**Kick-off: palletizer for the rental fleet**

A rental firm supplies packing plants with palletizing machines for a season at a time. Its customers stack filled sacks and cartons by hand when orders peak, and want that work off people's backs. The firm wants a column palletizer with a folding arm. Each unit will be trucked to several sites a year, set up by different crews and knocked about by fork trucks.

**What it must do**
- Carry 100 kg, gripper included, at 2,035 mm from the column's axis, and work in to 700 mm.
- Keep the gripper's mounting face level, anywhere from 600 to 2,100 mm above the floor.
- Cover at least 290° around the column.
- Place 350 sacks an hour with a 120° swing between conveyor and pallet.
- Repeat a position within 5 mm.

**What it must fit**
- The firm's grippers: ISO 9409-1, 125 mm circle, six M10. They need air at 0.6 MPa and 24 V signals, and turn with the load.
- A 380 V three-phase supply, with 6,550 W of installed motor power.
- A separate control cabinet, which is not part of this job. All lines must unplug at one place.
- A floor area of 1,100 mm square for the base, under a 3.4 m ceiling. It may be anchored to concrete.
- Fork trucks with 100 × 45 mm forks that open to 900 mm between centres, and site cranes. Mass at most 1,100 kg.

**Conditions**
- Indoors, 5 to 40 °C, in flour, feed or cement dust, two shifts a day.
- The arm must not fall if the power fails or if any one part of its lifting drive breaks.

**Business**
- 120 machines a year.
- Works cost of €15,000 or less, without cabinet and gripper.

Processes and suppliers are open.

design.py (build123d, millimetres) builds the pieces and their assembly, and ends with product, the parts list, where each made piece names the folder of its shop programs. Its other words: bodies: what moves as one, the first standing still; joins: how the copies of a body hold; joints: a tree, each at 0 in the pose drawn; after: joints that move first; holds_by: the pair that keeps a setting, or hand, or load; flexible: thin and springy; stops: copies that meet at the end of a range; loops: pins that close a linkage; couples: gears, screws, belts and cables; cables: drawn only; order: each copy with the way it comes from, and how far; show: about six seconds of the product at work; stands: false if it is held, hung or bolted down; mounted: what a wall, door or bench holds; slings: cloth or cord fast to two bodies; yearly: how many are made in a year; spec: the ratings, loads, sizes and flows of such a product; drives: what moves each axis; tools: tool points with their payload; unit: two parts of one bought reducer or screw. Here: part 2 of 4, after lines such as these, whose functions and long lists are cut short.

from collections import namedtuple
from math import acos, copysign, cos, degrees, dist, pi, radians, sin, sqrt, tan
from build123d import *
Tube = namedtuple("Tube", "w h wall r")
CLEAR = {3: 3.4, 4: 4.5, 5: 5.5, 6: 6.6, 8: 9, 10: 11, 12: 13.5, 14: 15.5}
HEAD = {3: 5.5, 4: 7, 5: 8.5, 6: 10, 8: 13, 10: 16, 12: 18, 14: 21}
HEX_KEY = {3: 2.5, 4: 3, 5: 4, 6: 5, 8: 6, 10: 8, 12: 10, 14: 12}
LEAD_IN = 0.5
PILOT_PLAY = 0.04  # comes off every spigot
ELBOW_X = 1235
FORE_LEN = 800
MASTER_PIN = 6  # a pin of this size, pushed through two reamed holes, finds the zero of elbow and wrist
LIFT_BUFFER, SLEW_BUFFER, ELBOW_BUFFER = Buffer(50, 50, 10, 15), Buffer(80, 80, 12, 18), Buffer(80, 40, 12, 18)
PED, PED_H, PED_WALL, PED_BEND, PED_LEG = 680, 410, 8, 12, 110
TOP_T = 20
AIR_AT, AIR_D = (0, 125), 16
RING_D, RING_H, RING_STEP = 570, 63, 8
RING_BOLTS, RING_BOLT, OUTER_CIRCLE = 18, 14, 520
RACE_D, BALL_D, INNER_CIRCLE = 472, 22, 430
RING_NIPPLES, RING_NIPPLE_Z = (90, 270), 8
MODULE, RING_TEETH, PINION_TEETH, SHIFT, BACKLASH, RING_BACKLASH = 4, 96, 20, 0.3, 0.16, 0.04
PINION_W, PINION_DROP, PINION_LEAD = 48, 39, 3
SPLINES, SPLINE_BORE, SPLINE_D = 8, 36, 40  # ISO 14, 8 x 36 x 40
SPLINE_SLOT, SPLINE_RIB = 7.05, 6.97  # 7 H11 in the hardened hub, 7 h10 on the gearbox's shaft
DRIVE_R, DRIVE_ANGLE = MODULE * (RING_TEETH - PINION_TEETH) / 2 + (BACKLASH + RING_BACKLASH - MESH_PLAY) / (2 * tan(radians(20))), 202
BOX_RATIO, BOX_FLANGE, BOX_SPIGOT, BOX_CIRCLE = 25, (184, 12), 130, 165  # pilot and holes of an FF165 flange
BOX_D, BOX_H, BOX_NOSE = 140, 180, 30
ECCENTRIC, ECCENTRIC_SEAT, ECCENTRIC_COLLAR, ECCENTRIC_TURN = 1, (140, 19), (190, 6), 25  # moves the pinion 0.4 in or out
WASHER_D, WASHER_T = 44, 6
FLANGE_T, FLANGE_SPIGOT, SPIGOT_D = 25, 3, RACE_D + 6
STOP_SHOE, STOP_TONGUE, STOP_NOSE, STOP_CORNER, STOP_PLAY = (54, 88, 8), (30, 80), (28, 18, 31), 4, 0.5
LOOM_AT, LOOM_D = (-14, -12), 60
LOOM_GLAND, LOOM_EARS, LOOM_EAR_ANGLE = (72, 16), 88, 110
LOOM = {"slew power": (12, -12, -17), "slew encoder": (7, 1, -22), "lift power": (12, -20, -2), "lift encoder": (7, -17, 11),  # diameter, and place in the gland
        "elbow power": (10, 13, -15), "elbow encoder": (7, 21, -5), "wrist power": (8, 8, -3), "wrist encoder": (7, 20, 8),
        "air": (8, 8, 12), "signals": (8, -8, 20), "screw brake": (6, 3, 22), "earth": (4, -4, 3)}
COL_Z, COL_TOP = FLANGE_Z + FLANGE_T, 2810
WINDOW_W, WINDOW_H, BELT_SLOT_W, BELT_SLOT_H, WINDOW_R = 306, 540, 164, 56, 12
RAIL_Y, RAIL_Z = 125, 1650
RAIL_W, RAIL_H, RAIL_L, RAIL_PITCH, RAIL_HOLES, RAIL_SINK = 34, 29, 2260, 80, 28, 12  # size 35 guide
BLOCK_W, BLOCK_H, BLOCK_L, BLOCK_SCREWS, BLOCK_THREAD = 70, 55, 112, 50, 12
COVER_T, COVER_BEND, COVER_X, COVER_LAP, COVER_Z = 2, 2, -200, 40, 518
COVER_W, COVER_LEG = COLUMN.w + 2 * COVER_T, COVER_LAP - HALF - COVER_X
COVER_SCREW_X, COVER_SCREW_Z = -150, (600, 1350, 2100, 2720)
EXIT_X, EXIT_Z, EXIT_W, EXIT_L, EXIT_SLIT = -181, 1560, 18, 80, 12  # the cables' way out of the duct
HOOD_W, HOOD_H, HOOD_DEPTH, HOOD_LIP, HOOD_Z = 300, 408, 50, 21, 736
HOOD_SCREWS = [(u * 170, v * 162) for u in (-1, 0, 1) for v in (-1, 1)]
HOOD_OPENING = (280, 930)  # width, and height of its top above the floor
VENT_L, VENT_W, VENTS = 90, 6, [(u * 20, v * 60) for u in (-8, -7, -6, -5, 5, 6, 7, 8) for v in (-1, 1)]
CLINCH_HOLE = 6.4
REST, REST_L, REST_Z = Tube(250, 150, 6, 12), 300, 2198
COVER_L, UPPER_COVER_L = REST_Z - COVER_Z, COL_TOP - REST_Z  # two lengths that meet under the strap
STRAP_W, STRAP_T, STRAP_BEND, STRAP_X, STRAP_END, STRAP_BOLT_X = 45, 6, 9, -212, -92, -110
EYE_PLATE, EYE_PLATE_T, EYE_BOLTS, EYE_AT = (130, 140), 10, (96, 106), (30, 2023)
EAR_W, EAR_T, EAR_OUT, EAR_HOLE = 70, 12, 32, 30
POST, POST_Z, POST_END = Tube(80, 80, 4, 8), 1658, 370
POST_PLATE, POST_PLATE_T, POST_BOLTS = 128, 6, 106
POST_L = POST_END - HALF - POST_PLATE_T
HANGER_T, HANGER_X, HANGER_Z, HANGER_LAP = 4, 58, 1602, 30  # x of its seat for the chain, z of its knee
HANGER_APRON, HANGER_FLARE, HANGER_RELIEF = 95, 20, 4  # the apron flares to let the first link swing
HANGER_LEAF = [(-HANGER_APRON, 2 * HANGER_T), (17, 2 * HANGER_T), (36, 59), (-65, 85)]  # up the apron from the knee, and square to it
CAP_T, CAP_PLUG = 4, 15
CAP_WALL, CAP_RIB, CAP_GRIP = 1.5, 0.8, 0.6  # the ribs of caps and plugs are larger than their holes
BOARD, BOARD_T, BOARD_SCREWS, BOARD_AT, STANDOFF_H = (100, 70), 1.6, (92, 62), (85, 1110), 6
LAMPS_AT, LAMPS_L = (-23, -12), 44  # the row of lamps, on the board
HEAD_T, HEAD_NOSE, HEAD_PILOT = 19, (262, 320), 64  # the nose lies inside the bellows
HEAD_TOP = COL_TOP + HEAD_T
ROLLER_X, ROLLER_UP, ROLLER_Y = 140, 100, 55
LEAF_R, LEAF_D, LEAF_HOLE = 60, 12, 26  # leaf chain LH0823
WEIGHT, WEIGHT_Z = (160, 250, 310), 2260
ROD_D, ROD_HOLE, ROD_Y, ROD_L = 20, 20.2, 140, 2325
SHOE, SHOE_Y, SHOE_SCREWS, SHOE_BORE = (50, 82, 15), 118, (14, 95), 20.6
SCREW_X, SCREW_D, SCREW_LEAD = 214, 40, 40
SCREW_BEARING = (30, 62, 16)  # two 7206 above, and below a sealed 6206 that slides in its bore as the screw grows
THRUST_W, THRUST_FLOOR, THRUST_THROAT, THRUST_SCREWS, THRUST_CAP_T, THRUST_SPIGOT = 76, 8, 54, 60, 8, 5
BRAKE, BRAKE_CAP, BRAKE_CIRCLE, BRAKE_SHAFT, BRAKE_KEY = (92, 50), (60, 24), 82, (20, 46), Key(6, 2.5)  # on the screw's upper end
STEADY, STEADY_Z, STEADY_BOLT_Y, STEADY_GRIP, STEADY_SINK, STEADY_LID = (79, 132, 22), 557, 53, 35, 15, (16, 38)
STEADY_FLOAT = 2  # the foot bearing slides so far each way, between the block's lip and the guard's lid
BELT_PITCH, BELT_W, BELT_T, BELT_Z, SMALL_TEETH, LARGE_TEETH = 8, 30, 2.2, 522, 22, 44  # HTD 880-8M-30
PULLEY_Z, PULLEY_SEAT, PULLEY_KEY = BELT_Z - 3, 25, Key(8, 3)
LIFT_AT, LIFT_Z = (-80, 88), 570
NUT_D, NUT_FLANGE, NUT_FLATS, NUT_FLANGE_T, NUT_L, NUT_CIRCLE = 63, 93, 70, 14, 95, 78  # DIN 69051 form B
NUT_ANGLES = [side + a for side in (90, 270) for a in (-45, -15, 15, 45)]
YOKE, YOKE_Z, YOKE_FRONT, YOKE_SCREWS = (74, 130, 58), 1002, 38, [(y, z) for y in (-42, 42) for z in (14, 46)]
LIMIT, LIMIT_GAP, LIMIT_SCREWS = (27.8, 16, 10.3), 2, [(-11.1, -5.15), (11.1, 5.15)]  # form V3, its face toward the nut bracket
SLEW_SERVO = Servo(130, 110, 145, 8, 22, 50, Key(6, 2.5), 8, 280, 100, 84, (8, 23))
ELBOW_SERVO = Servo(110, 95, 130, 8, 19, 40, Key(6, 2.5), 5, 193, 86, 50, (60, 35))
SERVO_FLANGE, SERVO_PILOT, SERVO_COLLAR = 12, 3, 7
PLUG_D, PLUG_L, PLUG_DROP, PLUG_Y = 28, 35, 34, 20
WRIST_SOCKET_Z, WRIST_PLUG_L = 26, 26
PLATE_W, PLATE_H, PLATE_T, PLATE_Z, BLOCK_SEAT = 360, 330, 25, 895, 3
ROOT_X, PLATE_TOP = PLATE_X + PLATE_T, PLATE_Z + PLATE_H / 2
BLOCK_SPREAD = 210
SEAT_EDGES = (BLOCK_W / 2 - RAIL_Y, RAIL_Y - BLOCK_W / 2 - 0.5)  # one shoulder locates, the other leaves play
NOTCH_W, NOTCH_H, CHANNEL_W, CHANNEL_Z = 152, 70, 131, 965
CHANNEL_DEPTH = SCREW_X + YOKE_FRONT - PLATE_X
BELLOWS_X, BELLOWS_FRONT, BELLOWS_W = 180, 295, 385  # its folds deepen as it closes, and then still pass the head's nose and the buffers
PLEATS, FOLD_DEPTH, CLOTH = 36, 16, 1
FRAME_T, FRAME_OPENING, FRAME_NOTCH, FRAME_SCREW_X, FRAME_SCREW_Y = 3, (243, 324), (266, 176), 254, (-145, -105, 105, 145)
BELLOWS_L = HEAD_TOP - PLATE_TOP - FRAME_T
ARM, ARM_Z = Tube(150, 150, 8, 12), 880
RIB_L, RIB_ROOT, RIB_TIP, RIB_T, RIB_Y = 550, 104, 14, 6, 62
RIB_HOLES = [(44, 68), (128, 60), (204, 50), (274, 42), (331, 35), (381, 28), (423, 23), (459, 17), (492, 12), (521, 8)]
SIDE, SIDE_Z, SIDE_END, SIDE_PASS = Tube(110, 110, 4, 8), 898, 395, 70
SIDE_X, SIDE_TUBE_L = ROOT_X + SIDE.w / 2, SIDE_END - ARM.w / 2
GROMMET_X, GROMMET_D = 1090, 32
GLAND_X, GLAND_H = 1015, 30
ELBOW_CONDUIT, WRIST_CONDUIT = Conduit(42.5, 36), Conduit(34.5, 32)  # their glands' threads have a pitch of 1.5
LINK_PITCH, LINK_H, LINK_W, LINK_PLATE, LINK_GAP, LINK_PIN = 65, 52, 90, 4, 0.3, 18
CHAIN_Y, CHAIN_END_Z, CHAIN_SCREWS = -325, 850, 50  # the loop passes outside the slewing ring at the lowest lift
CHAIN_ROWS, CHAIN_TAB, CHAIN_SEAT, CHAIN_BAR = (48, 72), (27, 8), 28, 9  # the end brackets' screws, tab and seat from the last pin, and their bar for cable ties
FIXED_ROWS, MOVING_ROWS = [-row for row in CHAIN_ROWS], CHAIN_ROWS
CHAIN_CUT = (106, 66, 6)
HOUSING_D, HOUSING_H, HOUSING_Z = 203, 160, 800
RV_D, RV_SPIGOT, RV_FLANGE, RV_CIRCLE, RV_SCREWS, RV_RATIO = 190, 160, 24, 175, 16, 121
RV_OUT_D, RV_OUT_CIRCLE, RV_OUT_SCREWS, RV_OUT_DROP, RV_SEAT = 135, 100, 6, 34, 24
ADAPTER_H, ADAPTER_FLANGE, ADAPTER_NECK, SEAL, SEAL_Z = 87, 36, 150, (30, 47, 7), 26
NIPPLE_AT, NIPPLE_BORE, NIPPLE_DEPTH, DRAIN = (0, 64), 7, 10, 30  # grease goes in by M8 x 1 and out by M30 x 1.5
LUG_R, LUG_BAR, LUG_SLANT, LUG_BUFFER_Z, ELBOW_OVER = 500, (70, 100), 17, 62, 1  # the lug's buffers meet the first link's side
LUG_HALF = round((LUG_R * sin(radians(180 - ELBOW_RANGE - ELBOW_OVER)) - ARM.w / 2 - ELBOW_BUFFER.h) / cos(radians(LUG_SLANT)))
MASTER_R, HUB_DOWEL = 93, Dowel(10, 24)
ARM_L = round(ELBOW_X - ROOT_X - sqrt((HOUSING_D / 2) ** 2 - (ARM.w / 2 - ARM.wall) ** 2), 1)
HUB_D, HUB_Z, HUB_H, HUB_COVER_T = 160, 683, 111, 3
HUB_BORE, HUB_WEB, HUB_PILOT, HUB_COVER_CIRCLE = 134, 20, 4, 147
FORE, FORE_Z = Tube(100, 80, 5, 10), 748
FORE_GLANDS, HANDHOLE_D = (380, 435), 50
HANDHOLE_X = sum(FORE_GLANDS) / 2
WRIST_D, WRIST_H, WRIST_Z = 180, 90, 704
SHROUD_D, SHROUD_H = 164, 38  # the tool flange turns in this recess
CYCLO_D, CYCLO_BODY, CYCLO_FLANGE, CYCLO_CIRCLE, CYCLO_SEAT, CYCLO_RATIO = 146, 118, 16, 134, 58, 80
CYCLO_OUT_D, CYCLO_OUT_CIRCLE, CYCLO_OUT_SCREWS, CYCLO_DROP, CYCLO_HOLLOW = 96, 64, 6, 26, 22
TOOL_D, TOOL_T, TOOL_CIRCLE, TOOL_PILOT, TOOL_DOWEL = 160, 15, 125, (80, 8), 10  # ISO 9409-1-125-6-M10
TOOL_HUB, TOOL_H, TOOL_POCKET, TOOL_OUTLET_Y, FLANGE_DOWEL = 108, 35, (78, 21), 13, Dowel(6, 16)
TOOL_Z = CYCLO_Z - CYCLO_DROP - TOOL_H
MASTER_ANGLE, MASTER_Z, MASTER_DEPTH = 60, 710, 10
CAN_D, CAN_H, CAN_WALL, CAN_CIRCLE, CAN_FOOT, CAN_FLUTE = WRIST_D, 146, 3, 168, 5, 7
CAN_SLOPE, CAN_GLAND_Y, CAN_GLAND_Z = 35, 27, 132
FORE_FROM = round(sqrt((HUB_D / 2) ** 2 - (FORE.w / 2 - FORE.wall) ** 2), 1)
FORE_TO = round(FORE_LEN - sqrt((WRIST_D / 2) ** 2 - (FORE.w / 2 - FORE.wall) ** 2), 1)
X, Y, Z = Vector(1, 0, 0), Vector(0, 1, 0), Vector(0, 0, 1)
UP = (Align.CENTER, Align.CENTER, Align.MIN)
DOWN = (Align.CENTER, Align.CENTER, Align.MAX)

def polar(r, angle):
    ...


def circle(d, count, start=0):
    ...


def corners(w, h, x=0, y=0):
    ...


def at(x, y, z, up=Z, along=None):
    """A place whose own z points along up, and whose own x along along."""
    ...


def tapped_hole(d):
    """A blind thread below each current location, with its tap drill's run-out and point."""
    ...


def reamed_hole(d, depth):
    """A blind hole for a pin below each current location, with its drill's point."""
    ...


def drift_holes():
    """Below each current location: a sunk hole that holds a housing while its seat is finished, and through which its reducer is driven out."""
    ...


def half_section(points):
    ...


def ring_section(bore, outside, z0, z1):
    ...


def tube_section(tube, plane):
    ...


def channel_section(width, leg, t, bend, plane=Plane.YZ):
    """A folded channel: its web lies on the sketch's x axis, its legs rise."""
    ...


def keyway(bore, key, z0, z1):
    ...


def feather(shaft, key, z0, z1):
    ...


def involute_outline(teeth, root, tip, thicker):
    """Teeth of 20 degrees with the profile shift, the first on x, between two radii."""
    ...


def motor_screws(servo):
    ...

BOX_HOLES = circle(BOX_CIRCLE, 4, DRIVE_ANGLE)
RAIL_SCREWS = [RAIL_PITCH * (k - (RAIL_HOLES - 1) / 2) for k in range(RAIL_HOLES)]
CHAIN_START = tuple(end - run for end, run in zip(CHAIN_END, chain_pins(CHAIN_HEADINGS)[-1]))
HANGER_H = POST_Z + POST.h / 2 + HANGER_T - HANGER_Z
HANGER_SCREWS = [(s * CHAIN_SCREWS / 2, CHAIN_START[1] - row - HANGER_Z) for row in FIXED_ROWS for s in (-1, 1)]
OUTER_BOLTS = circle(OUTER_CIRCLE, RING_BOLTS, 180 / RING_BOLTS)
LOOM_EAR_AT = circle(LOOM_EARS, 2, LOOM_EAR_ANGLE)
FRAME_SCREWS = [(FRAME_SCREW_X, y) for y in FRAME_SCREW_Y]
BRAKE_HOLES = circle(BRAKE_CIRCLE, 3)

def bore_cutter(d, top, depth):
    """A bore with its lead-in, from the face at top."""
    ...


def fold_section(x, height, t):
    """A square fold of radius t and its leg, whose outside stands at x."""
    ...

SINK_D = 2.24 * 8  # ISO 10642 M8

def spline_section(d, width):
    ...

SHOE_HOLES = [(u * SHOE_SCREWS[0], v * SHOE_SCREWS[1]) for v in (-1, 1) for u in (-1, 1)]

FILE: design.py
def make_counterweight():
    with BuildPart() as weight:
        Box(*WEIGHT, align=UP)
        with Locations([at(x, y, WEIGHT[2]) for x, y in SHOE_HOLES] + [at(x, y, 0, -Z) for x, y in SHOE_HOLES]):
            tapped_hole(8)
        with Locations([(0, s * ROLLER_Y, WEIGHT[2]) for s in (-1, 1)]):
            tapped_hole(10)
    return weight.part


def make_guide_rod():
    with BuildPart() as rod:
        Cylinder(ROD_D / 2, ROD_L, align=DOWN)
        tapped_hole(8)
    return rod.part


SHOE_BOLTS = [(s * SHOE_SCREWS[0], SHOE_SCREWS[1] - ROD_Y) for s in (-1, 1)]


def make_guide_shoe():
    with BuildPart() as shoe:
        with Locations((0, SHOE_Y - ROD_Y)):
            Box(*SHOE, align=UP)
        revolve(bore_cutter(SHOE_BORE, SHOE[2], SHOE[2]), Axis.Z, mode=Mode.SUBTRACT)
        with Locations(SHOE_BOLTS):
            Hole(CLEAR[8] / 2)
    return shoe.part


CLINCH_AT = [(HOOD_Z - COVER_Z + x, y) for x, y in HOOD_SCREWS]
SIGHT_AT = (BOARD_AT[1] - LAMPS_AT[1] - COVER_Z, -BOARD_AT[0] - LAMPS_AT[0])


def make_rear_cover():
    """The cable duct behind the column: x runs up it, +y is the drag chain's side."""
    with BuildPart() as cover:
        extrude(channel_section(COVER_W, COVER_LEG, COVER_T, COVER_BEND), COVER_L)
        with BuildSketch():  # the slew motor stands in this opening
            RectangleRounded(2 * (HOOD_OPENING[1] - COVER_Z), HOOD_OPENING[0], WINDOW_R)
            with Locations(SIGHT_AT):  # the board's lamps are read through here
                SlotOverall(LAMPS_L, VENT_W, rotation=90)
        extrude(amount=COVER_T, mode=Mode.SUBTRACT)
        with BuildSketch(Plane.XZ.offset(-COVER_W / 2)):
            with Locations((EXIT_Z - COVER_Z, EXIT_X - COVER_X)):
                SlotOverall(EXIT_L, EXIT_W)
                Rectangle(EXIT_SLIT, COVER_LEG, align=(Align.CENTER, Align.MIN))  # the cover comes off with the cables in place
        extrude(amount=COVER_T, mode=Mode.SUBTRACT)
        with Locations([at(z - COVER_Z, 0, COVER_SCREW_X - COVER_X, Y) for z in COVER_SCREW_Z[:-1]]):
            Hole(CLEAR[6] / 2)
        with Locations(CLINCH_AT):
            Hole(CLINCH_HOLE / 2, COVER_T + 1)
    return cover.part


def make_upper_cover():
    with BuildPart() as cover:
        extrude(channel_section(COVER_W, COVER_LEG, COVER_T, COVER_BEND), UPPER_COVER_L)
        with Locations(at(COVER_SCREW_Z[-1] - REST_Z, 0, COVER_SCREW_X - COVER_X, Y)):
            Hole(CLEAR[6] / 2)
    return cover.part


HOOD_TAB, HOOD_SIDE = HOOD_W / 2 - 7, HOOD_H / 2 - 7
HOOD_ENDS = {-1: HOOD_DEPTH - 14, 1: HOOD_DEPTH - 1}  # the lower end clears the gearbox


def make_motor_hood():
    """A folded box whose back lies on z = 0, with a lip on each long side."""
    edge = COVER_T + COVER_BEND
    with BuildPart() as hood:
        with BuildSketch(Plane.YZ) as section:
            w, h, t = HOOD_W / 2, HOOD_DEPTH, COVER_T
            Polygon((0, 0), (w, 0), (w, h - t), (w + HOOD_LIP, h - t), (w + HOOD_LIP, h), (w - t, h), (w - t, t), (0, t), align=None)
            fillet([v for v in section.vertices() if (v.X, v.Y) in ((w, 0), (w - t, h))], edge)
            fillet([v for v in section.vertices() if (v.X, v.Y) in ((w - t, t), (w, h - t))], COVER_BEND)
            mirror(about=Plane.YZ)
        extrude(amount=HOOD_SIDE, both=True)
        Box(HOOD_H - 2 * edge, 2 * HOOD_TAB, COVER_T, align=UP)
        for end, depth in HOOD_ENDS.items():
            extrude(fold_section(end * HOOD_H / 2, depth, COVER_T), HOOD_TAB, both=True)
        with BuildSketch():
            with Locations(VENTS):
                SlotOverall(VENT_L, VENT_W, rotation=90)
        extrude(amount=COVER_T, mode=Mode.SUBTRACT)
        with Locations(HOOD_SCREWS):
            Hole(CLEAR[5] / 2)
    return hood.part


def make_rest_tube():
    with BuildPart() as rest:
        extrude(tube_section(REST, Plane.YZ), REST_L / 2, both=True)
    return rest.part


def make_rest_strap():
    with BuildPart() as strap:
        extrude(channel_section(COVER_W + 2 * STRAP_T, STRAP_END - STRAP_X, STRAP_T, STRAP_BEND), STRAP_W / 2, both=True)
        with Locations(at(0, 0, STRAP_BOLT_X - STRAP_X, Y)):
            Hole(CLEAR[8] / 2)
    return strap.part


def make_lifting_plate():
    with BuildPart() as plate:
        with BuildSketch():
            RectangleRounded(*EYE_PLATE, 6)
        extrude(amount=EYE_PLATE_T)
        with Locations(corners(*EYE_BOLTS)):
            Hole(CLEAR[8] / 2)
    return plate.part


def make_lifting_ear():
    with BuildPart() as ear:
        with BuildSketch():
            Rectangle(EAR_W, EAR_OUT, align=(Align.CENTER, Align.MIN))
            with Locations((0, EAR_OUT)):
                Circle(EAR_W / 2)
                Circle(EAR_HOLE / 2, mode=Mode.SUBTRACT)
            Rectangle(EAR_W, EAR_W, align=(Align.CENTER, Align.MAX), mode=Mode.SUBTRACT)
        extrude(amount=EAR_T)
    return ear.part


def make_post_plate():
    with BuildPart() as plate:
        with BuildSketch():
            RectangleRounded(POST_PLATE, POST_PLATE, 6)
        extrude(amount=POST_PLATE_T)
        with Locations(corners(POST_BOLTS, POST_BOLTS)):
            Hole(CLEAR[8] / 2)
    return plate.part


def make_chain_post():
    with BuildPart() as post:
        extrude(tube_section(POST, Plane.YZ), POST_L)
    return post.part


HANGER_SIDE, HANGER_TOP = LINK_W / 2 + 2 * HANGER_T, HANGER_X + HANGER_T - POST.w / 2 + HANGER_LAP


def make_chain_hanger():
    """Its back lies on z = 0 and folds onto the post's top; below the knee, an apron and its folded leaf cover the first link and the cables' turn."""
    t = HANGER_T
    with BuildPart() as leaf:
        with BuildSketch(Plane.XZ.offset(HANGER_RELIEF)):
            with Locations((LINK_W / 2, 2 * t)):
                Circle(2 * t)
                Circle(t, mode=Mode.SUBTRACT)
                Rectangle(2 * t, 2 * t, align=(Align.MIN, Align.MAX), mode=Mode.INTERSECT)
        extrude(amount=HANGER_APRON - HANGER_RELIEF)
        with BuildSketch(Plane.YZ.offset(HANGER_SIDE - t)):
            Polygon(*HANGER_LEAF, align=None)
        extrude(amount=t)
    with BuildPart() as hanger:
        with BuildSketch(Plane.YZ) as section:
            tip, across = Vector(polar(-HANGER_APRON, HANGER_FLARE)), Vector(polar(t, HANGER_FLARE + 90))
            outer, inner = [(-t * tan(radians(HANGER_FLARE / 2)), t), (HANGER_H, 0)], [(0, 0), (HANGER_H - t, t)]
            Polygon(tip, inner[0], outer[1], (HANGER_H, HANGER_TOP), (HANGER_H - t, HANGER_TOP), inner[1], outer[0], tip + across, align=None)
            for points, radius in ((outer, 2 * t), (inner, t)):
                fillet([section.vertices().sort_by_distance(point)[0] for point in points], radius)
        extrude(amount=LINK_W / 2, both=True)
        add(leaf.part, rotation=(HANGER_FLARE, 0, 0))
        with Locations(HANGER_SCREWS):
            Hole(CLEAR[6] / 2)
    return hanger.part


def make_sensor_board():
    with BuildPart() as board:
        Box(*BOARD, BOARD_T, align=UP)
        with Locations(corners(*BOARD_SCREWS)):
            Hole(3.2 / 2)
    return board.part


def make_bellows_frame():
    with BuildPart() as frame:
        with BuildSketch():
            Rectangle(BELLOWS_FRONT - BELLOWS_X, BELLOWS_W, align=(Align.MIN, Align.CENTER))
            RectangleRounded(2 * (FRAME_OPENING[0] - BELLOWS_X), FRAME_OPENING[1], 6, mode=Mode.SUBTRACT)
            RectangleRounded(2 * (FRAME_NOTCH[0] - BELLOWS_X), FRAME_NOTCH[1], 6, mode=Mode.SUBTRACT)  # clears the buffers below and the cheeks above
        extrude(amount=FRAME_T)
        with Locations([(x - BELLOWS_X, y) for x, y in FRAME_SCREWS]):
            Hole(CLEAR[5] / 2)
    return frame.part


# ---------------------------------------------------------------- carriage and first link

BLOCKS = corners(2 * RAIL_Y, BLOCK_SPREAD)
BLOCK_HOLES = [hole for y, z in BLOCKS for hole in corners(BLOCK_SCREWS, BLOCK_SCREWS, y, z)]
YOKE_HOLES = [(y, YOKE_Z - PLATE_Z + z) for y, z in YOKE_SCREWS]


def make_carriage_plate():
    """Its front lies on z = 0, its machined back is up, and y runs up the column."""
    with BuildPart() as plate:
        with BuildSketch():
            RectangleRounded(PLATE_W, PLATE_H, 5)
            with Locations((0, -PLATE_H / 2)):  # passes over the belt guard
                RectangleRounded(NOTCH_W, 2 * NOTCH_H, WINDOW_R, mode=Mode.SUBTRACT)
        extrude(amount=PLATE_T)
        with BuildSketch(Plane.XY.offset(PLATE_T)):  # seats of the blocks
            Rectangle(PLATE_W, PLATE_H)
            with Locations((sum(SEAT_EDGES) / 2, 0)):
                Rectangle(SEAT_EDGES[1] - SEAT_EDGES[0], PLATE_H, mode=Mode.SUBTRACT)
        extrude(amount=-BLOCK_SEAT, mode=Mode.SUBTRACT)
        with BuildSketch(Plane.XY.offset(PLATE_T)):  # room for the ball nut and its bracket
            with Locations((0, PLATE_H / 2)):
                RectangleRounded(CHANNEL_W, 2 * (PLATE_TOP - CHANNEL_Z), WINDOW_R)
        extrude(amount=-CHANNEL_DEPTH, mode=Mode.SUBTRACT)
        with Locations(BLOCK_HOLES + YOKE_HOLES):
            Hole(CLEAR[8] / 2)
        with Locations([at(y, PLATE_H / 2, ROOT_X - x, Y) for x, y in FRAME_SCREWS]):
            tapped_hole(5)
    return plate.part


NUT_SCREWS = [polar(NUT_CIRCLE / 2, a) for a in NUT_ANGLES]
ANCHORS = [(ROLLER_X + LEAF_R - SCREW_X, s * ROLLER_Y) for s in (-1, 1)]


def make_nut_bracket():
    with BuildPart() as bracket:
        with Locations((YOKE_FRONT, 0)):
            Box(*YOKE, align=(Align.MAX, Align.CENTER, Align.MIN))
        Hole(NUT_D / 2)
        Cone(NUT_D / 2 + LEAD_IN, NUT_D / 2, LEAD_IN, align=UP, mode=Mode.SUBTRACT)
        with Locations([at(x, y, 0, -Z) for x, y in NUT_SCREWS]):
            tapped_hole(8)
        with Locations([at(YOKE_FRONT, y, z, X) for y, z in YOKE_SCREWS]):
            tapped_hole(8)
        with Locations([(x, y, YOKE[2]) for x, y in ANCHORS]):
            tapped_hole(10)
    return bracket.part


def make_arm_tube():
    with BuildPart() as arm:
        extrude(tube_section(ARM, Plane.YZ), ARM_L)
        with Locations((ELBOW_X - ROOT_X, 0)):  # saddle for the elbow housing
            Hole(HOUSING_D / 2)
        with Locations(at(SIDE_X - ROOT_X, -ARM.w / 2, SIDE_Z - ARM_Z, -Y)):  # cables come in from the side tube
            Hole(SIDE_PASS / 2, ARM.wall + 1)
        with Locations((GROMMET_X - ROOT_X, 0, ARM.h / 2)):
            Hole(GROMMET_D / 2, ARM.wall + 1)
        with Locations((GLAND_X - ROOT_X, 0, ARM.h / 2)):
            Hole(ELBOW_CONDUIT.thread / 2, ARM.wall + 1)
    return arm.part


def make_arm_rib():
    with BuildPart() as rib:
        with BuildSketch():
            Polygon((0, 0), (RIB_L, 0), (RIB_L, RIB_TIP), (0, RIB_ROOT), align=None)
            for x, d in RIB_HOLES:
                with Locations((x, (RIB_ROOT + (RIB_TIP - RIB_ROOT) * x / RIB_L) / 2)):
                    Circle(d / 2, mode=Mode.SUBTRACT)
        extrude(amount=RIB_T)
    return rib.part


SIDE_CUT = (-CHAIN_Y - ARM.w / 2, SIDE.w / 2 - SIDE.wall - CHAIN_CUT[1] / 2)
SIDE_SCREWS = [(SIDE_CUT[0] + s * CHAIN_SCREWS / 2, CHAIN_END_Z + row - SIDE_Z) for row in MOVING_ROWS for s in (-1, 1)]


def make_side_tube():
    """x runs out from the first link, +y faces the elbow."""
    with BuildPart() as side:
        extrude(tube_section(SIDE, Plane.YZ), SIDE_TUBE_L)
        with BuildSketch(Plane.XY.offset(-SIDE.h / 2)):  # the drag chain ends in here
            with Locations(SIDE_CUT):
                RectangleRounded(*CHAIN_CUT)
        extrude(amount=SIDE.r, mode=Mode.SUBTRACT)
        with Locations([at(x, SIDE.w / 2, z, Y) for x, z in SIDE_SCREWS]):
            Hole(CLEAR[6] / 2, SIDE.wall + 1)
    return side.part


def stepped_bore(wide, narrow, top, seat):
    """The inside of a reducer's housing, from its top down: a wide bore, a shoulder and the pilot."""
    return [(wide / 2 + 1, top), (wide / 2, top - 1), (wide / 2, seat), (narrow / 2 + LEAD_IN, seat), (narrow / 2, seat - LEAD_IN), (narrow / 2, 0)]


HOUSING_INSIDE = stepped_bore(RV_D + 1, RV_SPIGOT, HOUSING_H, RV_SEAT)
RV_HOLES, RV_DRIFTS = circle(RV_CIRCLE, RV_SCREWS, 180 / RV_SCREWS), circle(RV_CIRCLE, 4, 45)


def make_elbow_housing():
    with BuildPart() as housing:
        revolve(half_section([*HOUSING_INSIDE, (HOUSING_D / 2, 0), (HOUSING_D / 2, HOUSING_H)]), Axis.Z)
        with Locations(RV_HOLES):
            Hole(8 / 2)
        with Locations([(x, y, RV_SEAT) for x, y in RV_DRIFTS]):
            drift_holes()
        with Locations(at(MASTER_R, 0, 0, -Z)):  # takes the master pin when the arm is straight
            reamed_hole(MASTER_PIN, MASTER_DEPTH)
    return housing.part


ADAPTER_OUTSIDE = [(ADAPTER_NECK / 2 - 1, ADAPTER_H), (ADAPTER_NECK / 2, ADAPTER_H - 1), (ADAPTER_NECK / 2, ADAPTER_FLANGE), (RV_D / 2, ADAPTER_FLANGE)]
ADAPTER_BELOW = [(RV_SPIGOT / 2 + 1, 0), (RV_SPIGOT / 2, 2), (RV_SPIGOT / 2, 13), (70, 13), (70, SEAL_Z), (SEAL[1] / 2 + LEAD_IN, SEAL_Z),
                 (SEAL[1] / 2, SEAL_Z + 1), (SEAL[1] / 2, SEAL_Z + SEAL[2] + 1), (20, SEAL_Z + SEAL[2] + 1), (20, ADAPTER_FLANGE + 2)]
ADAPTER_ABOVE = [(ELBOW_SERVO.spigot / 2 + LEAD_IN, ADAPTER_H), (ELBOW_SERVO.spigot / 2, ADAPTER_H - LEAD_IN), (ELBOW_SERVO.spigot / 2, ADAPTER_FLANGE + 2)]


def make_elbow_adapter():
    with BuildPart() as adapter:
        revolve(half_section([*ADAPTER_OUTSIDE, (RV_D / 2, 0), *ADAPTER_BELOW, *ADAPTER_ABOVE[::-1]]), Axis.Z)
        with Locations(RV_HOLES):
            Hole(CLEAR[8] / 2)
        with Locations([(x, y, ADAPTER_H) for x, y in motor_screws(ELBOW_SERVO)]):
            tapped_hole(ELBOW_SERVO.screw)
        with Locations((*NIPPLE_AT, ADAPTER_H)):
            CounterBoreHole(NIPPLE_BORE / 2, 8 / 2, NIPPLE_DEPTH, ADAPTER_H - SEAL_Z)
    return adapter.part


# ---------------------------------------------------------------- second link and wrist

HUB_ABOVE = [(RV_OUT_D / 2 + LEAD_IN, HUB_H), (RV_OUT_D / 2, HUB_H - LEAD_IN), (RV_OUT_D / 2, HUB_H - HUB_PILOT), (DRAIN / 2, HUB_H - HUB_PILOT)]
HUB_FLOOR = HUB_H - HUB_PILOT - HUB_WEB
HUB_BELOW = [(HUB_BORE / 2 + LEAD_IN, 0), (HUB_BORE / 2, LEAD_IN), (HUB_BORE / 2, HUB_FLOOR), (DRAIN / 2, HUB_FLOOR)]
HUB_BOLTS, HUB_JACKS = circle(RV_OUT_CIRCLE, RV_OUT_SCREWS), circle(RV_OUT_CIRCLE, 2, 90)
HUB_COVER_SCREWS, HUB_PIN = circle(HUB_COVER_CIRCLE, 4, 60), polar(RV_OUT_CIRCLE / 2, 180 / RV_OUT_SCREWS)


def make_forearm_hub():
    with BuildPart() as hub:
        revolve(half_section([*HUB_ABOVE, *HUB_BELOW[::-1], (HUB_D / 2, 0), (HUB_D / 2, HUB_H)]), Axis.Z)
        with Locations(HUB_BOLTS):
            Hole(CLEAR[14] / 2)
        with Locations(HUB_PIN):
            Hole(HUB_DOWEL.d / 2)
        with Locations(HUB_JACKS):  # for screws that push the hub off its pilot
            Hole(8 / 2)
        with Locations([at(x, y, 0, -Z) for x, y in HUB_COVER_SCREWS]):
            tapped_hole(5)
    return hub.part


def make_hub_cover():
    with BuildPart() as cover:
        Cylinder(HUB_D / 2, HUB_COVER_T, align=UP)
        with Locations(HUB_COVER_SCREWS):
            Hole(CLEAR[5] / 2)
    return cover.part


def make_forearm_tube():
    with BuildPart() as fore:
        extrude(tube_section(FORE, Plane.YZ.offset(FORE_FROM)), FORE_TO - FORE_FROM)
        Hole(HUB_D / 2)
        with Locations((FORE_LEN, 0)):
            Hole(WRIST_D / 2)
        for x, size in zip(FORE_GLANDS, (ELBOW_CONDUIT, WRIST_CONDUIT)):
            with Locations((x, 0, FORE.h / 2)):
                Hole(size.thread / 2, FORE.wall + 1)
        with Locations(at(HANDHOLE_X, 0, -FORE.h / 2, -Z)):  # the cables are led from gland to gland through here
            Hole(HANDHOLE_D / 2, FORE.wall + 1)
        with Locations((MASTER_R, 0)):
            Hole(MASTER_PIN / 2)
    return fore.part

LUG_FACES = [at(0, s * LUG_HALF, LUG_BUFFER_Z, Vector(*polar(1, s * (90 + LUG_SLANT)))) for s in (-1, 1)]


def make_stop_lug():
    """A wedge across the second link's whole width; each flank carries a buffer, square to the first link at half its stroke."""
    with BuildPart() as lug:
        with BuildSketch():
            Polygon(*[(u * LUG_BAR[0] / 2, v * (LUG_HALF + u * LUG_BAR[0] / 2 * tan(radians(LUG_SLANT)))) for u, v in ((-1, -1), (1, -1), (1, 1), (-1, 1))], align=None)
        extrude(amount=LUG_BAR[1])
        with Locations(LUG_FACES):
            tapped_hole(ELBOW_BUFFER.stud)
    return lug.part


WRIST_INSIDE = stepped_bore(CYCLO_D + 4, CYCLO_BODY, WRIST_H, CYCLO_SEAT)[:-1]
SHROUD = [(SHROUD_D / 2 + 1, 0), (SHROUD_D / 2, 1), (SHROUD_D / 2, SHROUD_H), (CYCLO_BODY / 2, SHROUD_H)]
CYCLO_HOLES = circle(CYCLO_CIRCLE, 9)[1:]  # none under the motor
CYCLO_DRIFTS, CAN_SCREWS = circle(CYCLO_CIRCLE, 3, 60), circle(CAN_CIRCLE, 4, 45)
MASTER_WAY = Vector(*polar(1, MASTER_ANGLE))


def make_wrist_housing():
    with BuildPart() as housing:
        revolve(half_section([*WRIST_INSIDE, *SHROUD[::-1], (WRIST_D / 2, 0), (WRIST_D / 2, WRIST_H)]), Axis.Z)
        with Locations(CYCLO_HOLES):
            Hole(6 / 2)
        with Locations([(x, y, CYCLO_SEAT) for x, y in CYCLO_DRIFTS]):
            drift_holes()
        with Locations([(x, y, WRIST_H) for x, y in CAN_SCREWS]):
            tapped_hole(4)
        with Locations(at(*polar(WRIST_D / 2, MASTER_ANGLE), MASTER_Z - WRIST_Z, MASTER_WAY)):
            Hole(MASTER_PIN / 2, WRIST_D - SHROUD_D)
    return housing.part


CAN_ROOF = Location((0, 0, CAN_GLAND_Z), (0, -CAN_SLOPE, 0))  # the slope that faces the elbow


def make_wrist_hood():
    def shell(inset):
        with BuildPart() as body:
            with BuildSketch() as outline:
                Circle(CAN_D / 2 - inset)
                with Locations(CAN_SCREWS):  # flutes for the screws
                    Circle(CAN_FLUTE + inset, mode=Mode.SUBTRACT)
                fillet([v for v in outline.vertices() if abs(v.Y) > 20 and abs(v.X) > 20], 2)
            extrude(amount=CAN_H - inset)
            split(bisect_by=Plane(CAN_ROOF).offset(-inset), keep=Keep.BOTTOM)
        return body.part

    with BuildPart() as hood:
        add(shell(0))
        Cylinder(CAN_D / 2, CAN_FOOT, align=UP)
        add(shell(CAN_WALL), mode=Mode.SUBTRACT)
        with Locations(CAN_ROOF * Pos(0, CAN_GLAND_Y)):
            Hole(WRIST_CONDUIT.thread / 2 + 0.25, CAN_WALL + 1)
        with Locations(CAN_SCREWS):
            Hole(CLEAR[4] / 2, CAN_FOOT + 1)
    return hood.part


TOOL_ABOVE = [(CYCLO_OUT_D / 2 + LEAD_IN, TOOL_H + 2), (CYCLO_OUT_D / 2, TOOL_H + 2 - LEAD_IN), (CYCLO_OUT_D / 2, TOOL_H)]
TOOL_BELOW = [(TOOL_PILOT[0] / 2 + LEAD_IN, 0), (TOOL_PILOT[0] / 2, LEAD_IN), (TOOL_PILOT[0] / 2, TOOL_PILOT[1]), (TOOL_POCKET[0] / 2, TOOL_PILOT[1]),
              (TOOL_POCKET[0] / 2, TOOL_POCKET[1])]
TOOL_OUTSIDE = [(TOOL_HUB / 2 - LEAD_IN, TOOL_H + 2), (TOOL_HUB / 2, TOOL_H + 2 - LEAD_IN), (TOOL_HUB / 2, TOOL_T), (TOOL_D / 2, TOOL_T)]
TOOL_SCREWS, GRIPPER_SCREWS = circle(CYCLO_OUT_CIRCLE, CYCLO_OUT_SCREWS), circle(TOOL_CIRCLE, 6, 30)
TOOL_PIN, TOOL_OUTLETS = polar(CYCLO_OUT_CIRCLE / 2, 180 / CYCLO_OUT_SCREWS), [(0, s * TOOL_OUTLET_Y) for s in (-1, 1)]


def make_tool_flange():
    with BuildPart() as flange:
        revolve(half_section([*TOOL_ABOVE, (0, TOOL_H), (0, TOOL_POCKET[1]), *TOOL_BELOW[::-1], (TOOL_D / 2, 0), *TOOL_OUTSIDE[::-1]]), Axis.Z)
        with Locations(TOOL_SCREWS):
            Hole(CLEAR[8] / 2)
        with Locations(TOOL_PIN):
            Hole(FLANGE_DOWEL.d / 2)
        with Locations(TOOL_OUTLETS):  # M16 x 1.5: the gripper's air and signals turn with it
            Hole(AIR_D / 2)
        with Locations(GRIPPER_SCREWS):
            Hole(10 / 2)
        with Locations((TOOL_CIRCLE / 2, 0)):
            Hole(TOOL_DOWEL / 2)
        with Locations(at(*polar(TOOL_D / 2, MASTER_ANGLE), MASTER_Z - TOOL_Z, MASTER_WAY)):
            reamed_hole(MASTER_PIN, MASTER_DEPTH)
    return flange.part


# ---------------------------------------------------------------- bought parts

def hexagon(across_flats):
    with BuildSketch() as sketch:
        RegularPolygon(across_flats / 2, 6, major_radius=False)
    return sketch.sketch


def key_socket(size, top, depth):
    extrude(Pos(0, 0, top) * hexagon(size), -depth, mode=Mode.SUBTRACT)


def shank(d, length):
    return [(d / 2, 0.6 - length), (d / 2 - 0.6, -length), (0, -length)]


def cap_screw(d, length):
    with BuildPart() as screw:
        revolve(half_section([(0, d), (HEAD[d] / 2 - d / 10, d), (HEAD[d] / 2, 0.9 * d), (HEAD[d] / 2, 0), (d / 2, 0), *shank(d, length)]), Axis.Z)
        key_socket(HEX_KEY[d], d, 0.55 * d)
    return screw.part


def hex_bolt(d, length, across_flats, height):
    with BuildPart() as bolt:
        extrude(hexagon(across_flats), height)
        revolve(half_section([(0, 0), (across_flats, 0), (across_flats, height - across_flats / 4), (across_flats / 2, height), (0, height)]), Axis.Z, mode=Mode.INTERSECT)
        revolve(half_section([(0, 0), (d / 2, 0), *shank(d, length)]), Axis.Z)
    return bolt.part


def dowel(pin):
    with BuildPart() as part:
        Cylinder(pin.d / 2, pin.length, align=UP)
        chamfer(part.edges().filter_by(GeomType.CIRCLE), pin.d / 10)
    return part.part


def buffer(size):
    return turned((0, -size.stud_len), (size.stud / 2, -size.stud_len), (size.stud / 2, 0), (size.d / 2, 0), (size.d / 2, size.h - 3), (size.d / 2 - 3, size.h), (0, size.h))


def button_screw(d, length):
    r, h = {5: 4.75, 6: 5.25}[d], 0.55 * d
    with BuildPart() as screw:
        revolve(half_section([(0, h), (0.4 * r, h), (0.9 * r, 0.4 * h), (r, 0.15 * h), (r, 0), (d / 2, 0), *shank(d, length)]), Axis.Z)
        key_socket(d - 2, h, 0.6 * h)
    return screw.part


def sunk_screw(length):
    with BuildPart() as screw:
        revolve(half_section([(0, 0), (SINK_D / 2, 0), (4, 4 - SINK_D / 2), *shank(8, length)]), Axis.Z)
        key_socket(5, 0, 3.5)
    return screw.part


def ring(bore, outside, height):
    with BuildPart() as part:
        revolve(ring_section(bore, outside, 0, height), Axis.Z)
    return part.part


def turned(*points):
    with BuildPart() as part:
        revolve(half_section(points), Axis.Z)
    return part.part


def bearing_rings(bore, outside, width):
    split = bore + 0.32 * (outside - bore)
    with BuildPart() as inner:
        revolve(ring_section(bore, split, 0, width), Axis.Z)
        chamfer(inner.edges().filter_by(GeomType.CIRCLE).sort_by(SortBy.RADIUS)[:2], LEAD_IN)
    with BuildPart() as outer:
        revolve(ring_section(split + 0.6, outside, 0, width), Axis.Z)
        chamfer(outer.edges().filter_by(GeomType.CIRCLE).sort_by(SortBy.RADIUS)[-2:], LEAD_IN)
    return inner.part, outer.part


def o_ring(bore, cord):
    with BuildPart() as part:
        Torus((bore + cord) / 2, cord / 2)
    return part.part


def hex_nut(d, across_flats, height):
    with BuildPart() as nut:
        extrude(hexagon(across_flats), height)
        Hole(d / 2)
    return nut.part


def make_standoff():
    with BuildPart() as standoff:
        extrude(hexagon(5.5), STANDOFF_H)
        Cylinder(3 / 2, 6, align=DOWN)
        with Locations((0, 0, STANDOFF_H)):
            Hole(3 / 2, 5)
    return standoff.part


def make_inner_ring():
    with BuildPart() as inner:
        Cylinder(RACE_D / 2 - 0.05, RING_H, align=UP)
        chamfer(inner.edges().group_by(Axis.Z)[0], LEAD_IN)
        pitch = MODULE * RING_TEETH / 2
        gaps = involute_outline(RING_TEETH, pitch - MODULE * (1 - SHIFT), pitch + MODULE * (1.25 + SHIFT), RING_BACKLASH)
        extrude(gaps.rotate(Axis.Z, DRIVE_ANGLE), RING_H, dir=Z, mode=Mode.SUBTRACT)
        with Locations((0, 0, (RING_H + RING_STEP) / 2)):
            Torus((RACE_D + SPIGOT_D) / 4, BALL_D / 2 + 0.05, mode=Mode.SUBTRACT)
        with Locations([(x, y, RING_H) for x, y in circle(INNER_CIRCLE, RING_BOLTS)]):
            CounterBoreHole(CLEAR[RING_BOLT] / 2, HEAD[RING_BOLT] / 2 + 0.75, RING_BOLT + 1)
    return inner.part


RING_PORTS = [at(*polar(RING_D / 2, a), RING_NIPPLE_Z, Vector(*polar(1, a))) for a in RING_NIPPLES]


def make_outer_ring():
    with BuildPart() as outer:
        revolve(half_section([(SPIGOT_D / 2, 0), (RING_D / 2 - 2, 0), (RING_D / 2, 2), (RING_D / 2, RING_H - 1), (RING_D / 2 - 1, RING_H), (SPIGOT_D / 2, RING_H)]), Axis.Z)
        with Locations((0, 0, (RING_H - RING_STEP) / 2)):  # the row of balls
            Torus((RACE_D + SPIGOT_D) / 4, BALL_D / 2)
        with Locations([(x, y, RING_H) for x, y in OUTER_BOLTS]):
            Hole(RING_BOLT / 2, 30)
        with Locations(RING_PORTS):
            Hole(8 / 2, NIPPLE_DEPTH)
    return outer.part


def servo_sockets(s):
    """Where the power and the encoder socket end, on the motor's -x side."""
    if not s.necks:
        return [at(-s.frame / 2 - 7, side * 9, WRIST_SOCKET_Z) for side in (-1, 1)]
    return [at(-s.frame / 2 - s.necks[0], -PLUG_Y, s.length - s.cap_len - PLUG_Y, -X), at(-s.cap / 2 - s.necks[1], PLUG_Y, s.length - s.cap_len / 2, -X)]


def rotor_profile(s, play):
    collar, core, end = s.shaft / 2 + 3 + play, s.frame / 4 + 5 * play, s.length - s.cap_len
    return [(collar, -SERVO_COLLAR), (collar, 24 - play), (core, 24 - play), (core, end - 20 + play), (s.shaft / 3 + play, end - 20 + play),
            (s.shaft / 3 + play, end + 8 + play), (0, end + 8 + play)]


def servo_case(s):
    screws = motor_screws(s)
    with BuildPart() as case:
        with BuildSketch() as flange:
            Rectangle(s.frame, s.frame)
            chamfer(flange.vertices(), s.frame / 18)
        extrude(amount=SERVO_FLANGE if s.necks else SERVO_FLANGE / 2)
        with BuildSketch() as stator:
            Rectangle(s.frame - 2, s.frame - 2)
            chamfer(stator.vertices(), round(s.frame - (s.circle / 2 - HEAD[s.screw] / 2 - 1) * sqrt(2) - 2))
        extrude(amount=s.length - s.cap_len)
        with BuildSketch() as encoder:
            Rectangle(s.cap, s.cap)
            chamfer(encoder.vertices(), s.cap / 4)
        extrude(amount=s.length)
        chamfer(case.edges().group_by(Axis.Z)[-1], 2)
        Cylinder(s.spigot / 2 - PILOT_PLAY / 2, SERVO_PILOT, align=DOWN)
        chamfer(case.edges().group_by(Axis.Z)[0], LEAD_IN)
        if not s.necks:
            with Locations((-s.frame / 2, 0, WRIST_SOCKET_Z - 15)):
                Box(26, 32, 14)
        with Locations(servo_sockets(s)):
            Cylinder(10 if s.necks else 6, max(s.necks) + 12 if s.necks else 10, align=DOWN)
        revolve(half_section([(0, -SERVO_COLLAR), *rotor_profile(s, 0.1)]), Axis.Z, mode=Mode.SUBTRACT)
        with Locations(screws):
            Hole(CLEAR[s.screw] / 2, SERVO_FLANGE + 1)
    return case.part


def servo_rotor(s):
    with BuildPart() as rotor:
        revolve(half_section([(0, -s.shaft_len), (s.shaft / 2, -s.shaft_len), (s.shaft / 2, -SERVO_COLLAR), *rotor_profile(s, 0)]), Axis.Z)
        feather(s.shaft, s.key, 2 - s.shaft_len, -SERVO_COLLAR - 3)
        with Locations((0, 0, -s.shaft_len)):
            Hole(s.end_screw / 2, 2.5 * s.end_screw)
    return rotor.part


def make_motor_plug():
    with BuildPart() as plug:
        revolve(half_section([(10, -8), (PLUG_D / 2, -8), (PLUG_D / 2, 10), (11, 12), (11, PLUG_L - 10), (0, PLUG_L - 10), (0, 0), (10, 0)]), Axis.Z)
        with Locations((0, 0, PLUG_L)):
            Box(26, 24, 26)
        fillet(plug.edges().filter_by(Axis.Y).group_by(Axis.Z)[-1].sort_by(Axis.X)[-1], 16)
        with Locations(at(0, 0, PLUG_L, -X)):
            Cylinder(9, PLUG_DROP, align=UP)
    return plug.part


def make_small_plug():
    return turned((6, -7), (7.5, -7), (7.5, 18), (5, WRIST_PLUG_L), (0, WRIST_PLUG_L), (0, 0), (6, 0))


BOX_OUT_END, BOX_CARRIER = -PINION_DROP - PINION_W + 1, (32, 70)


def make_slew_gearbox():
    with BuildPart() as case:
        spigot, (flange, t) = BOX_SPIGOT / 2 - PILOT_PLAY / 2, BOX_FLANGE
        revolve(half_section([(27.6, -BOX_NOSE), (spigot - 1, -BOX_NOSE), (spigot, 1 - BOX_NOSE), (spigot, 0), (flange / 2, 0), (flange / 2, t),
                              (BOX_D / 2, t), (BOX_D / 2, BOX_H - 30), (27.6, BOX_H - 30)]), Axis.Z)
        with BuildSketch(Plane.XY.offset(BOX_H)) as pad:
            Rectangle(SLEW_SERVO.frame, SLEW_SERVO.frame)
            chamfer(pad.vertices(), 7)
        extrude(amount=-30)
        revolve(half_section([(0, BOX_H), (SLEW_SERVO.spigot / 2, BOX_H), (SLEW_SERVO.spigot / 2, BOX_H - 5), (22.6, BOX_H - 5), (22.6, BOX_H - 30), (27.6, BOX_H - 30),
                              (27.6, 120), (50, 120), (50, BOX_CARRIER[0] - 0.1), (0, BOX_CARRIER[0] - 0.1)]), Axis.Z, mode=Mode.SUBTRACT)
        with Locations(BOX_HOLES):
            Hole(CLEAR[10] / 2, t + 1)
        with Locations([(x, y, BOX_H) for x, y in motor_screws(SLEW_SERVO)]):
            Hole(SLEW_SERVO.screw / 2, 20)
    return case.part


def make_slew_gearbox_output():
    with BuildPart() as output:
        revolve(half_section([(0, BOX_OUT_END), (SPLINE_BORE / 2 - 0.01, BOX_OUT_END), (SPLINE_BORE / 2 - 0.01, -PINION_DROP), (27.5, -PINION_DROP), (27.5, BOX_CARRIER[0]),
                              (49.5, BOX_CARRIER[0]), (49.5, BOX_CARRIER[1]), (0, BOX_CARRIER[1])]), Axis.Z)
        extrude(Pos(0, 0, BOX_OUT_END) * spline_section(SPLINE_D - 0.4, SPLINE_RIB), PINION_W - 1, dir=Z)
        with Locations((0, 0, BOX_OUT_END)):
            Hole(8 / 2, 20)
    return output.part


def input_hub(s, profile):
    """A reducer's input member, keyed on the motor's shaft; z = 0 is the motor's face."""
    with BuildPart() as hub:
        revolve(half_section(profile), Axis.Z)
        Hole(s.shaft / 2 + 0.01, s.shaft_len + 1)
        keyway(s.shaft, s.key, -s.shaft_len, 0)
    return hub.part


def make_slew_gearbox_input():
    sun = BOX_CARRIER[1] + 0.5 - BOX_H
    return input_hub(SLEW_SERVO, [(0, sun), (12, sun), (12, -72), (30, -72), (30, -60.1), (22.5, -60.1), (22.5, -SERVO_COLLAR), (0, -SERVO_COLLAR)])


def rail_section(play):
    w, h = RAIL_W / 2 + play, RAIL_H + play
    with BuildSketch(Plane.YZ) as sketch:
        Polygon((0, 0), (w, 0), (w, 9 + play), (w - 5, 14 + play), (w - 5, 17 - play), (w, 22 - play), (w, h - 3), (w - 3, h), (0, h), align=None)
        mirror(about=Plane.YZ)
    return sketch.sketch


def make_rail():
    with BuildPart() as rail:
        extrude(rail_section(0), RAIL_L / 2, both=True)
        with Locations([(x, 0, RAIL_H) for x in RAIL_SCREWS]):
            CounterBoreHole(CLEAR[8] / 2, 7, RAIL_SINK, RAIL_H + 1)
    return rail.part


def make_guide_block():
    with BuildPart() as block:
        with Locations((0, 0, 7.5)):
            Box(80, BLOCK_W, BLOCK_H - 7.5, align=UP)
            Box(BLOCK_L, BLOCK_W - 2, BLOCK_H - 15, align=UP)  # end caps and wipers
        with Locations(at(BLOCK_L / 2, 0, RAIL_H + 10, X)):
            add(make_grease_nipple())
        extrude(rail_section(0.03), BLOCK_L, both=True, mode=Mode.SUBTRACT)
        with Locations([(x, y, BLOCK_H) for x, y in corners(BLOCK_SCREWS, BLOCK_SCREWS)]):
            Hole(8 / 2, BLOCK_THREAD)
    return block.part


SCREW_Z, STEADY_TOP, LOCK_Z = PULLEY_Z + 1, STEADY_Z + STEADY[2], COL_TOP - THRUST_FLOOR
THRUST_Z, PULLEY_TOP = LOCK_Z - 2 * SCREW_BEARING[2], STEADY_TOP - STEADY_FLOAT - SCREW_BEARING[2]
KEY_L, KEY_H, KEY_Z, LOCK_L = 32, 7, 4, 22
SCREW_TOP = LOCK_Z + LOCK_L + BRAKE_SHAFT[1]


def make_ball_screw():
    journal, shoulder = SCREW_BEARING[0] / 2, PULLEY_TOP + SCREW_BEARING[2]
    steps = [(PULLEY_SEAT / 2 - 0.01, SCREW_Z, PULLEY_TOP + 1), (journal, PULLEY_TOP + 1, shoulder), (SCREW_D / 2, shoulder, THRUST_Z), (journal, THRUST_Z, LOCK_Z + LOCK_L),
             (BRAKE_SHAFT[0] / 2, LOCK_Z + LOCK_L, SCREW_TOP)]
    with BuildPart() as screw:
        revolve(half_section([(0, 0), *[(r, z - SCREW_Z) for r, *ends in steps for z in ends], (0, SCREW_TOP - SCREW_Z)]), Axis.Z)
        feather(BRAKE_SHAFT[0], BRAKE_KEY, HEAD_TOP + 4 - SCREW_Z, SCREW_TOP - 2 - SCREW_Z)
        with Locations((PULLEY_SEAT / 2 + PULLEY_KEY.over, 0, KEY_Z)):
            Box(KEY_H, PULLEY_KEY.w, KEY_L, align=(Align.MAX, Align.CENTER, Align.MIN), mode=Mode.SUBTRACT)
        Hole(8 / 2, 20)
    return screw.part


BRAKE_SOCKET = at(-BRAKE_CAP[0] / 2 - 10, 0, BRAKE[1] + BRAKE_CAP[1] / 2 + 2, -X)


def brake_rotor_profile(play):
    return [(0, -SERVO_PILOT), (18 + play, -SERVO_PILOT), (18 + play, 8 - play), (34 + play, 8 - play), (34 + play, 14 + play), (18 + play, 14 + play),
            (18 + play, BRAKE[1] + play), (0, BRAKE[1] + play)]


def make_screw_brake():
    (d, h), (cap, cap_h), pilot = BRAKE, BRAKE_CAP, (HEAD_PILOT - PILOT_PLAY) / 2
    with BuildPart() as case:
        revolve(half_section([(0, -SERVO_PILOT), (pilot - LEAD_IN, -SERVO_PILOT), (pilot, LEAD_IN - SERVO_PILOT), (pilot, 0), (d / 2, 0), (d / 2, h), (cap / 2, h),
                              (cap / 2, h + cap_h - 2), (cap / 2 - 2, h + cap_h), (0, h + cap_h)]), Axis.Z)
        with Locations(BRAKE_SOCKET):
            Cylinder(6, 12, align=DOWN)
        revolve(half_section(brake_rotor_profile(0.1)), Axis.Z, mode=Mode.SUBTRACT)
        with Locations(BRAKE_HOLES):
            Hole(CLEAR[5] / 2, BRAKE[1] + 1)
    return case.part


def make_screw_brake_rotor():
    with BuildPart() as rotor:
        revolve(half_section(brake_rotor_profile(0)), Axis.Z)
        Hole(BRAKE_SHAFT[0] / 2 + 0.01)
        keyway(BRAKE_SHAFT[0], BRAKE_KEY, -SERVO_PILOT, BRAKE[1])
    return rotor.part


def make_pulley_key():
    with BuildPart() as key:
        Box(KEY_H, PULLEY_KEY.w, KEY_L, align=(Align.MAX, Align.CENTER, Align.MIN))
    return key.part


def make_ball_nut():
    with BuildPart() as nut:
        with BuildSketch():
            Circle(NUT_FLANGE / 2)
            Rectangle(NUT_FLATS, NUT_FLANGE, mode=Mode.INTERSECT)
        extrude(amount=-NUT_FLANGE_T)
        Cylinder(NUT_D / 2 - PILOT_PLAY / 2, NUT_L - NUT_FLANGE_T, align=UP)
        with Locations((0, -NUT_FLANGE / 2 - 4, -NUT_FLANGE_T / 2)):  # angled grease nipple, reached from below
            Box(9, 12, 9)
            with Locations(at(0, -1, -4.5, -Z)):
                add(make_grease_nipple())
        Hole(SCREW_D / 2 + 0.05)
        with Locations(NUT_SCREWS):
            Hole(CLEAR[8] / 2)
    return nut.part


def pulley_radius(teeth):
    return teeth * BELT_PITCH / (2 * pi) - 0.69


def pulley(teeth, bore, key, height):
    r = pulley_radius(teeth)
    with BuildPart() as wheel:
        with BuildSketch():
            Circle(r)
            with PolarLocations(r - 0.8, teeth):
                Circle(2.6, mode=Mode.SUBTRACT)
        extrude(amount=BELT_W + 6)
        with Locations((0, 0, 0), (0, 0, BELT_W + 4)):  # flanges
            Cylinder(r + 4, 2, align=UP)
        Cylinder(19, height, align=UP)
        Hole(bore / 2)
        keyway(bore, key, 0, height)
    return wheel.part


BELT_SPAN = dist(LIFT_AT, (SCREW_X, 0))


def belt_outline(out):
    large, small = pulley_radius(LARGE_TEETH) + out, pulley_radius(SMALL_TEETH) + out
    lean = degrees(acos((large - small) / BELT_SPAN))
    with BuildSketch() as sketch:
        with BuildLine():
            a = ThreePointArc(polar(large, lean), (-large, 0), polar(large, -lean))
            b = ThreePointArc(*[Vector(BELT_SPAN, 0) + p for p in (polar(small, lean), (small, 0), polar(small, -lean))])
            Line(a @ 0, b @ 0)
            Line(a @ 1, b @ 1)
        make_face()
    return sketch.sketch


def make_belt():
    with BuildPart() as belt:
        extrude(belt_outline(BELT_T), BELT_W, dir=Z)
        extrude(belt_outline(0.02), BELT_W, dir=Z, mode=Mode.SUBTRACT)
    return belt.part


ANCHOR_H = 40


def make_chain_anchor():
    with BuildPart() as anchor:
        Cylinder(10 / 2, 20, align=DOWN)
        extrude(hexagon(16), 8)
        Box(12, 13, ANCHOR_H, align=UP)
        with Locations(at(0, 0, ANCHOR_H - 7, Y)):
            Cylinder(2.5, 16)
    return anchor.part


def make_limit_switch():
    with BuildPart() as switch:
        Box(*LIMIT, align=UP)
        with Locations(LIMIT_SCREWS):
            Hole(3.1 / 2)
    return switch.part


HOME_REACH = COL_Z - (PED_H + STOP_NOSE[2] + LIMIT_GAP)
BOX_Z = COL_Z + ECCENTRIC_COLLAR[1]
SLEW_LIMIT_REACH = BOX_Z - PINION_DROP - PINION_W - WASHER_T - LIMIT_GAP - (PED_H - TOP_T)
SWITCH_L = 74


def round_switch(reach):
    """A proximity switch whose face stands so far below its lock nut."""
    with BuildPart() as switch:
        with Locations((0, 0, -reach)):
            Cylinder(12 / 2, SWITCH_L, align=UP)
        extrude(hexagon(17), 4)
    return switch.part


def make_bellows():
    def outline(inset, z):
        front, side = BELLOWS_FRONT - BELLOWS_X - inset, BELLOWS_W / 2 - inset
        half = [(0, side - CLOTH), (0, side), (front - 6, side), (front, side - 6)]
        back = [(front - CLOTH, side - 6.6), (front - 6.6, side - CLOTH)]
        with BuildSketch(Plane.XY.offset(z)) as sketch:
            Polygon(*[(x, -y) for x, y in half], *half[::-1], *back[::-1], *[(x, -y) for x, y in back], align=None)
        return sketch.sketch

    with BuildPart() as bellows:
        loft([outline(FOLD_DEPTH * (k % 2), BELLOWS_L * k / (2 * PLEATS)) for k in range(2 * PLEATS + 1)], ruled=True)
    return bellows.part


LINK_INNER = LINK_W / 2 - 2 * LINK_PLATE - LINK_GAP


def link_plates(pin, end, y, hole):
    """Two side plates, round at the pin and square at end, from y outward."""
    with BuildPart() as plates:
        with BuildSketch(Plane.XZ.offset(y), Plane.XZ.offset(-y - LINK_PLATE)):
            with Locations(((pin + end) / 2, 0)):
                Rectangle(abs(end - pin), LINK_H)
            with Locations((pin, 0)):
                Circle(LINK_H / 2)
                Circle(hole / 2, mode=Mode.SUBTRACT)
        extrude(amount=LINK_PLATE)
    return plates.part


def make_chain_link():
    near, far = LINK_H / 2 + 0.5, LINK_PITCH - LINK_H / 2 - 0.5
    with BuildPart() as link:
        add(link_plates(0, far, LINK_INNER, LINK_PIN + 0.3))
        with Locations([(LINK_PITCH / 2, s * (LINK_INNER + LINK_PLATE), 0) for s in (-1, 1)]):
            Box(far - near, LINK_PLATE, LINK_H)
        add(link_plates(LINK_PITCH, near, LINK_W / 2 - LINK_PLATE, LINK_PIN))
        with Locations([(far, 0, s * (LINK_H - LINK_PLATE) / 2) for s in (-1, 1)]):  # cross bars
            Box(24, 2 * (LINK_INNER + LINK_PLATE), LINK_PLATE, align=(Align.MAX, Align.CENTER, Align.CENTER))
    return link.part


def chain_inserts(rows):
    return [(row, s * CHAIN_SCREWS / 2) for row in rows for s in (-1, 1)]


FIXED_FACE, MOVING_FACE = HANGER_X - CHAIN_START[0], -CHAIN_SEAT


def chain_bracket(rows, face, y, hole):
    """An end of the chain: side plates, a bar for the cable ties, and a tab with four threaded inserts whose seat lies at z = face."""
    root, end = copysign(CHAIN_TAB[0], rows[0]), rows[-1] + copysign(9, rows[0])
    with BuildPart() as bracket:
        with Locations(((root + end) / 2, 0, face - copysign(CHAIN_TAB[1] / 2, face))):
            Box(abs(end - root), 2 * (y + LINK_PLATE), CHAIN_TAB[1])
        add(link_plates(0, root + copysign(CHAIN_BAR, root), y, hole))
        with Locations((root + copysign(CHAIN_BAR / 2, root), 0, -copysign((LINK_H - LINK_PLATE) / 2, face))):
            Box(CHAIN_BAR, 2 * y, LINK_PLATE)
        with Locations(chain_inserts(rows)):
            Hole(6 / 2)
    return bracket.part


def tube_cap(tube):
    def band(inset, wall, z):
        inset += tube.wall
        return tube_section(Tube(tube.w - 2 * inset, tube.h - 2 * inset, wall, tube.r - inset), Plane.XY.offset(z))

    with BuildPart() as cap:
        with BuildSketch():
            RectangleRounded(tube.w, tube.h, tube.r - 2)
        extrude(amount=CAP_T)
        Box(tube.w - 2 * tube.r, tube.h - 2 * tube.r, CAP_T - CAP_WALL, align=UP, mode=Mode.SUBTRACT)
        extrude(band(1, CAP_WALL, 0), -CAP_PLUG)
        for k in (1, 2):
            extrude(band(0, 2, -k * CAP_PLUG / 3), CAP_RIB)
    return cap.part


def grommet(length, width, wall):
    with BuildPart() as rubber:
        for grow, z0, z1 in ((0, -wall, 0), (5, 0, 1.5), (2, -wall - 1, -wall)):
            with BuildSketch(Plane.XY.offset(z0)):
                for size, mode in ((grow, Mode.ADD), (-4, Mode.SUBTRACT)):
                    SlotOverall(length + size, width + size, mode=mode) if length > width else Circle((width + size) / 2, mode=mode)
            extrude(amount=z1 - z0)
    return rubber.part


def make_loom_gland():
    with BuildPart() as gland:
        Cylinder(LOOM_GLAND[0] / 2, LOOM_GLAND[1], align=UP)
        Cylinder(LOOM_D / 2 - 0.5, FLANGE_T, align=DOWN)
        with BuildSketch():
            SlotCenterToCenter(LOOM_EARS, 14, rotation=LOOM_EAR_ANGLE)
        extrude(amount=6)
        with Locations(LOOM_EAR_AT):
            Hole(CLEAR[5] / 2)
        for d, x, y in LOOM.values():
            with Locations((x, y)):
                Hole(d / 2)
    return gland.part


def make_brake_gland():
    with BuildPart() as gland:
        revolve(half_section([(0, -8), (6, -8), (6, 5.5), (8.4, 5.5), (8.4, 17), (6, 22), (0, 22)]), Axis.Z)
        extrude(hexagon(15), 3.5)
        Hole(LOOM["screw brake"][0] / 2, 30)
    return gland.part
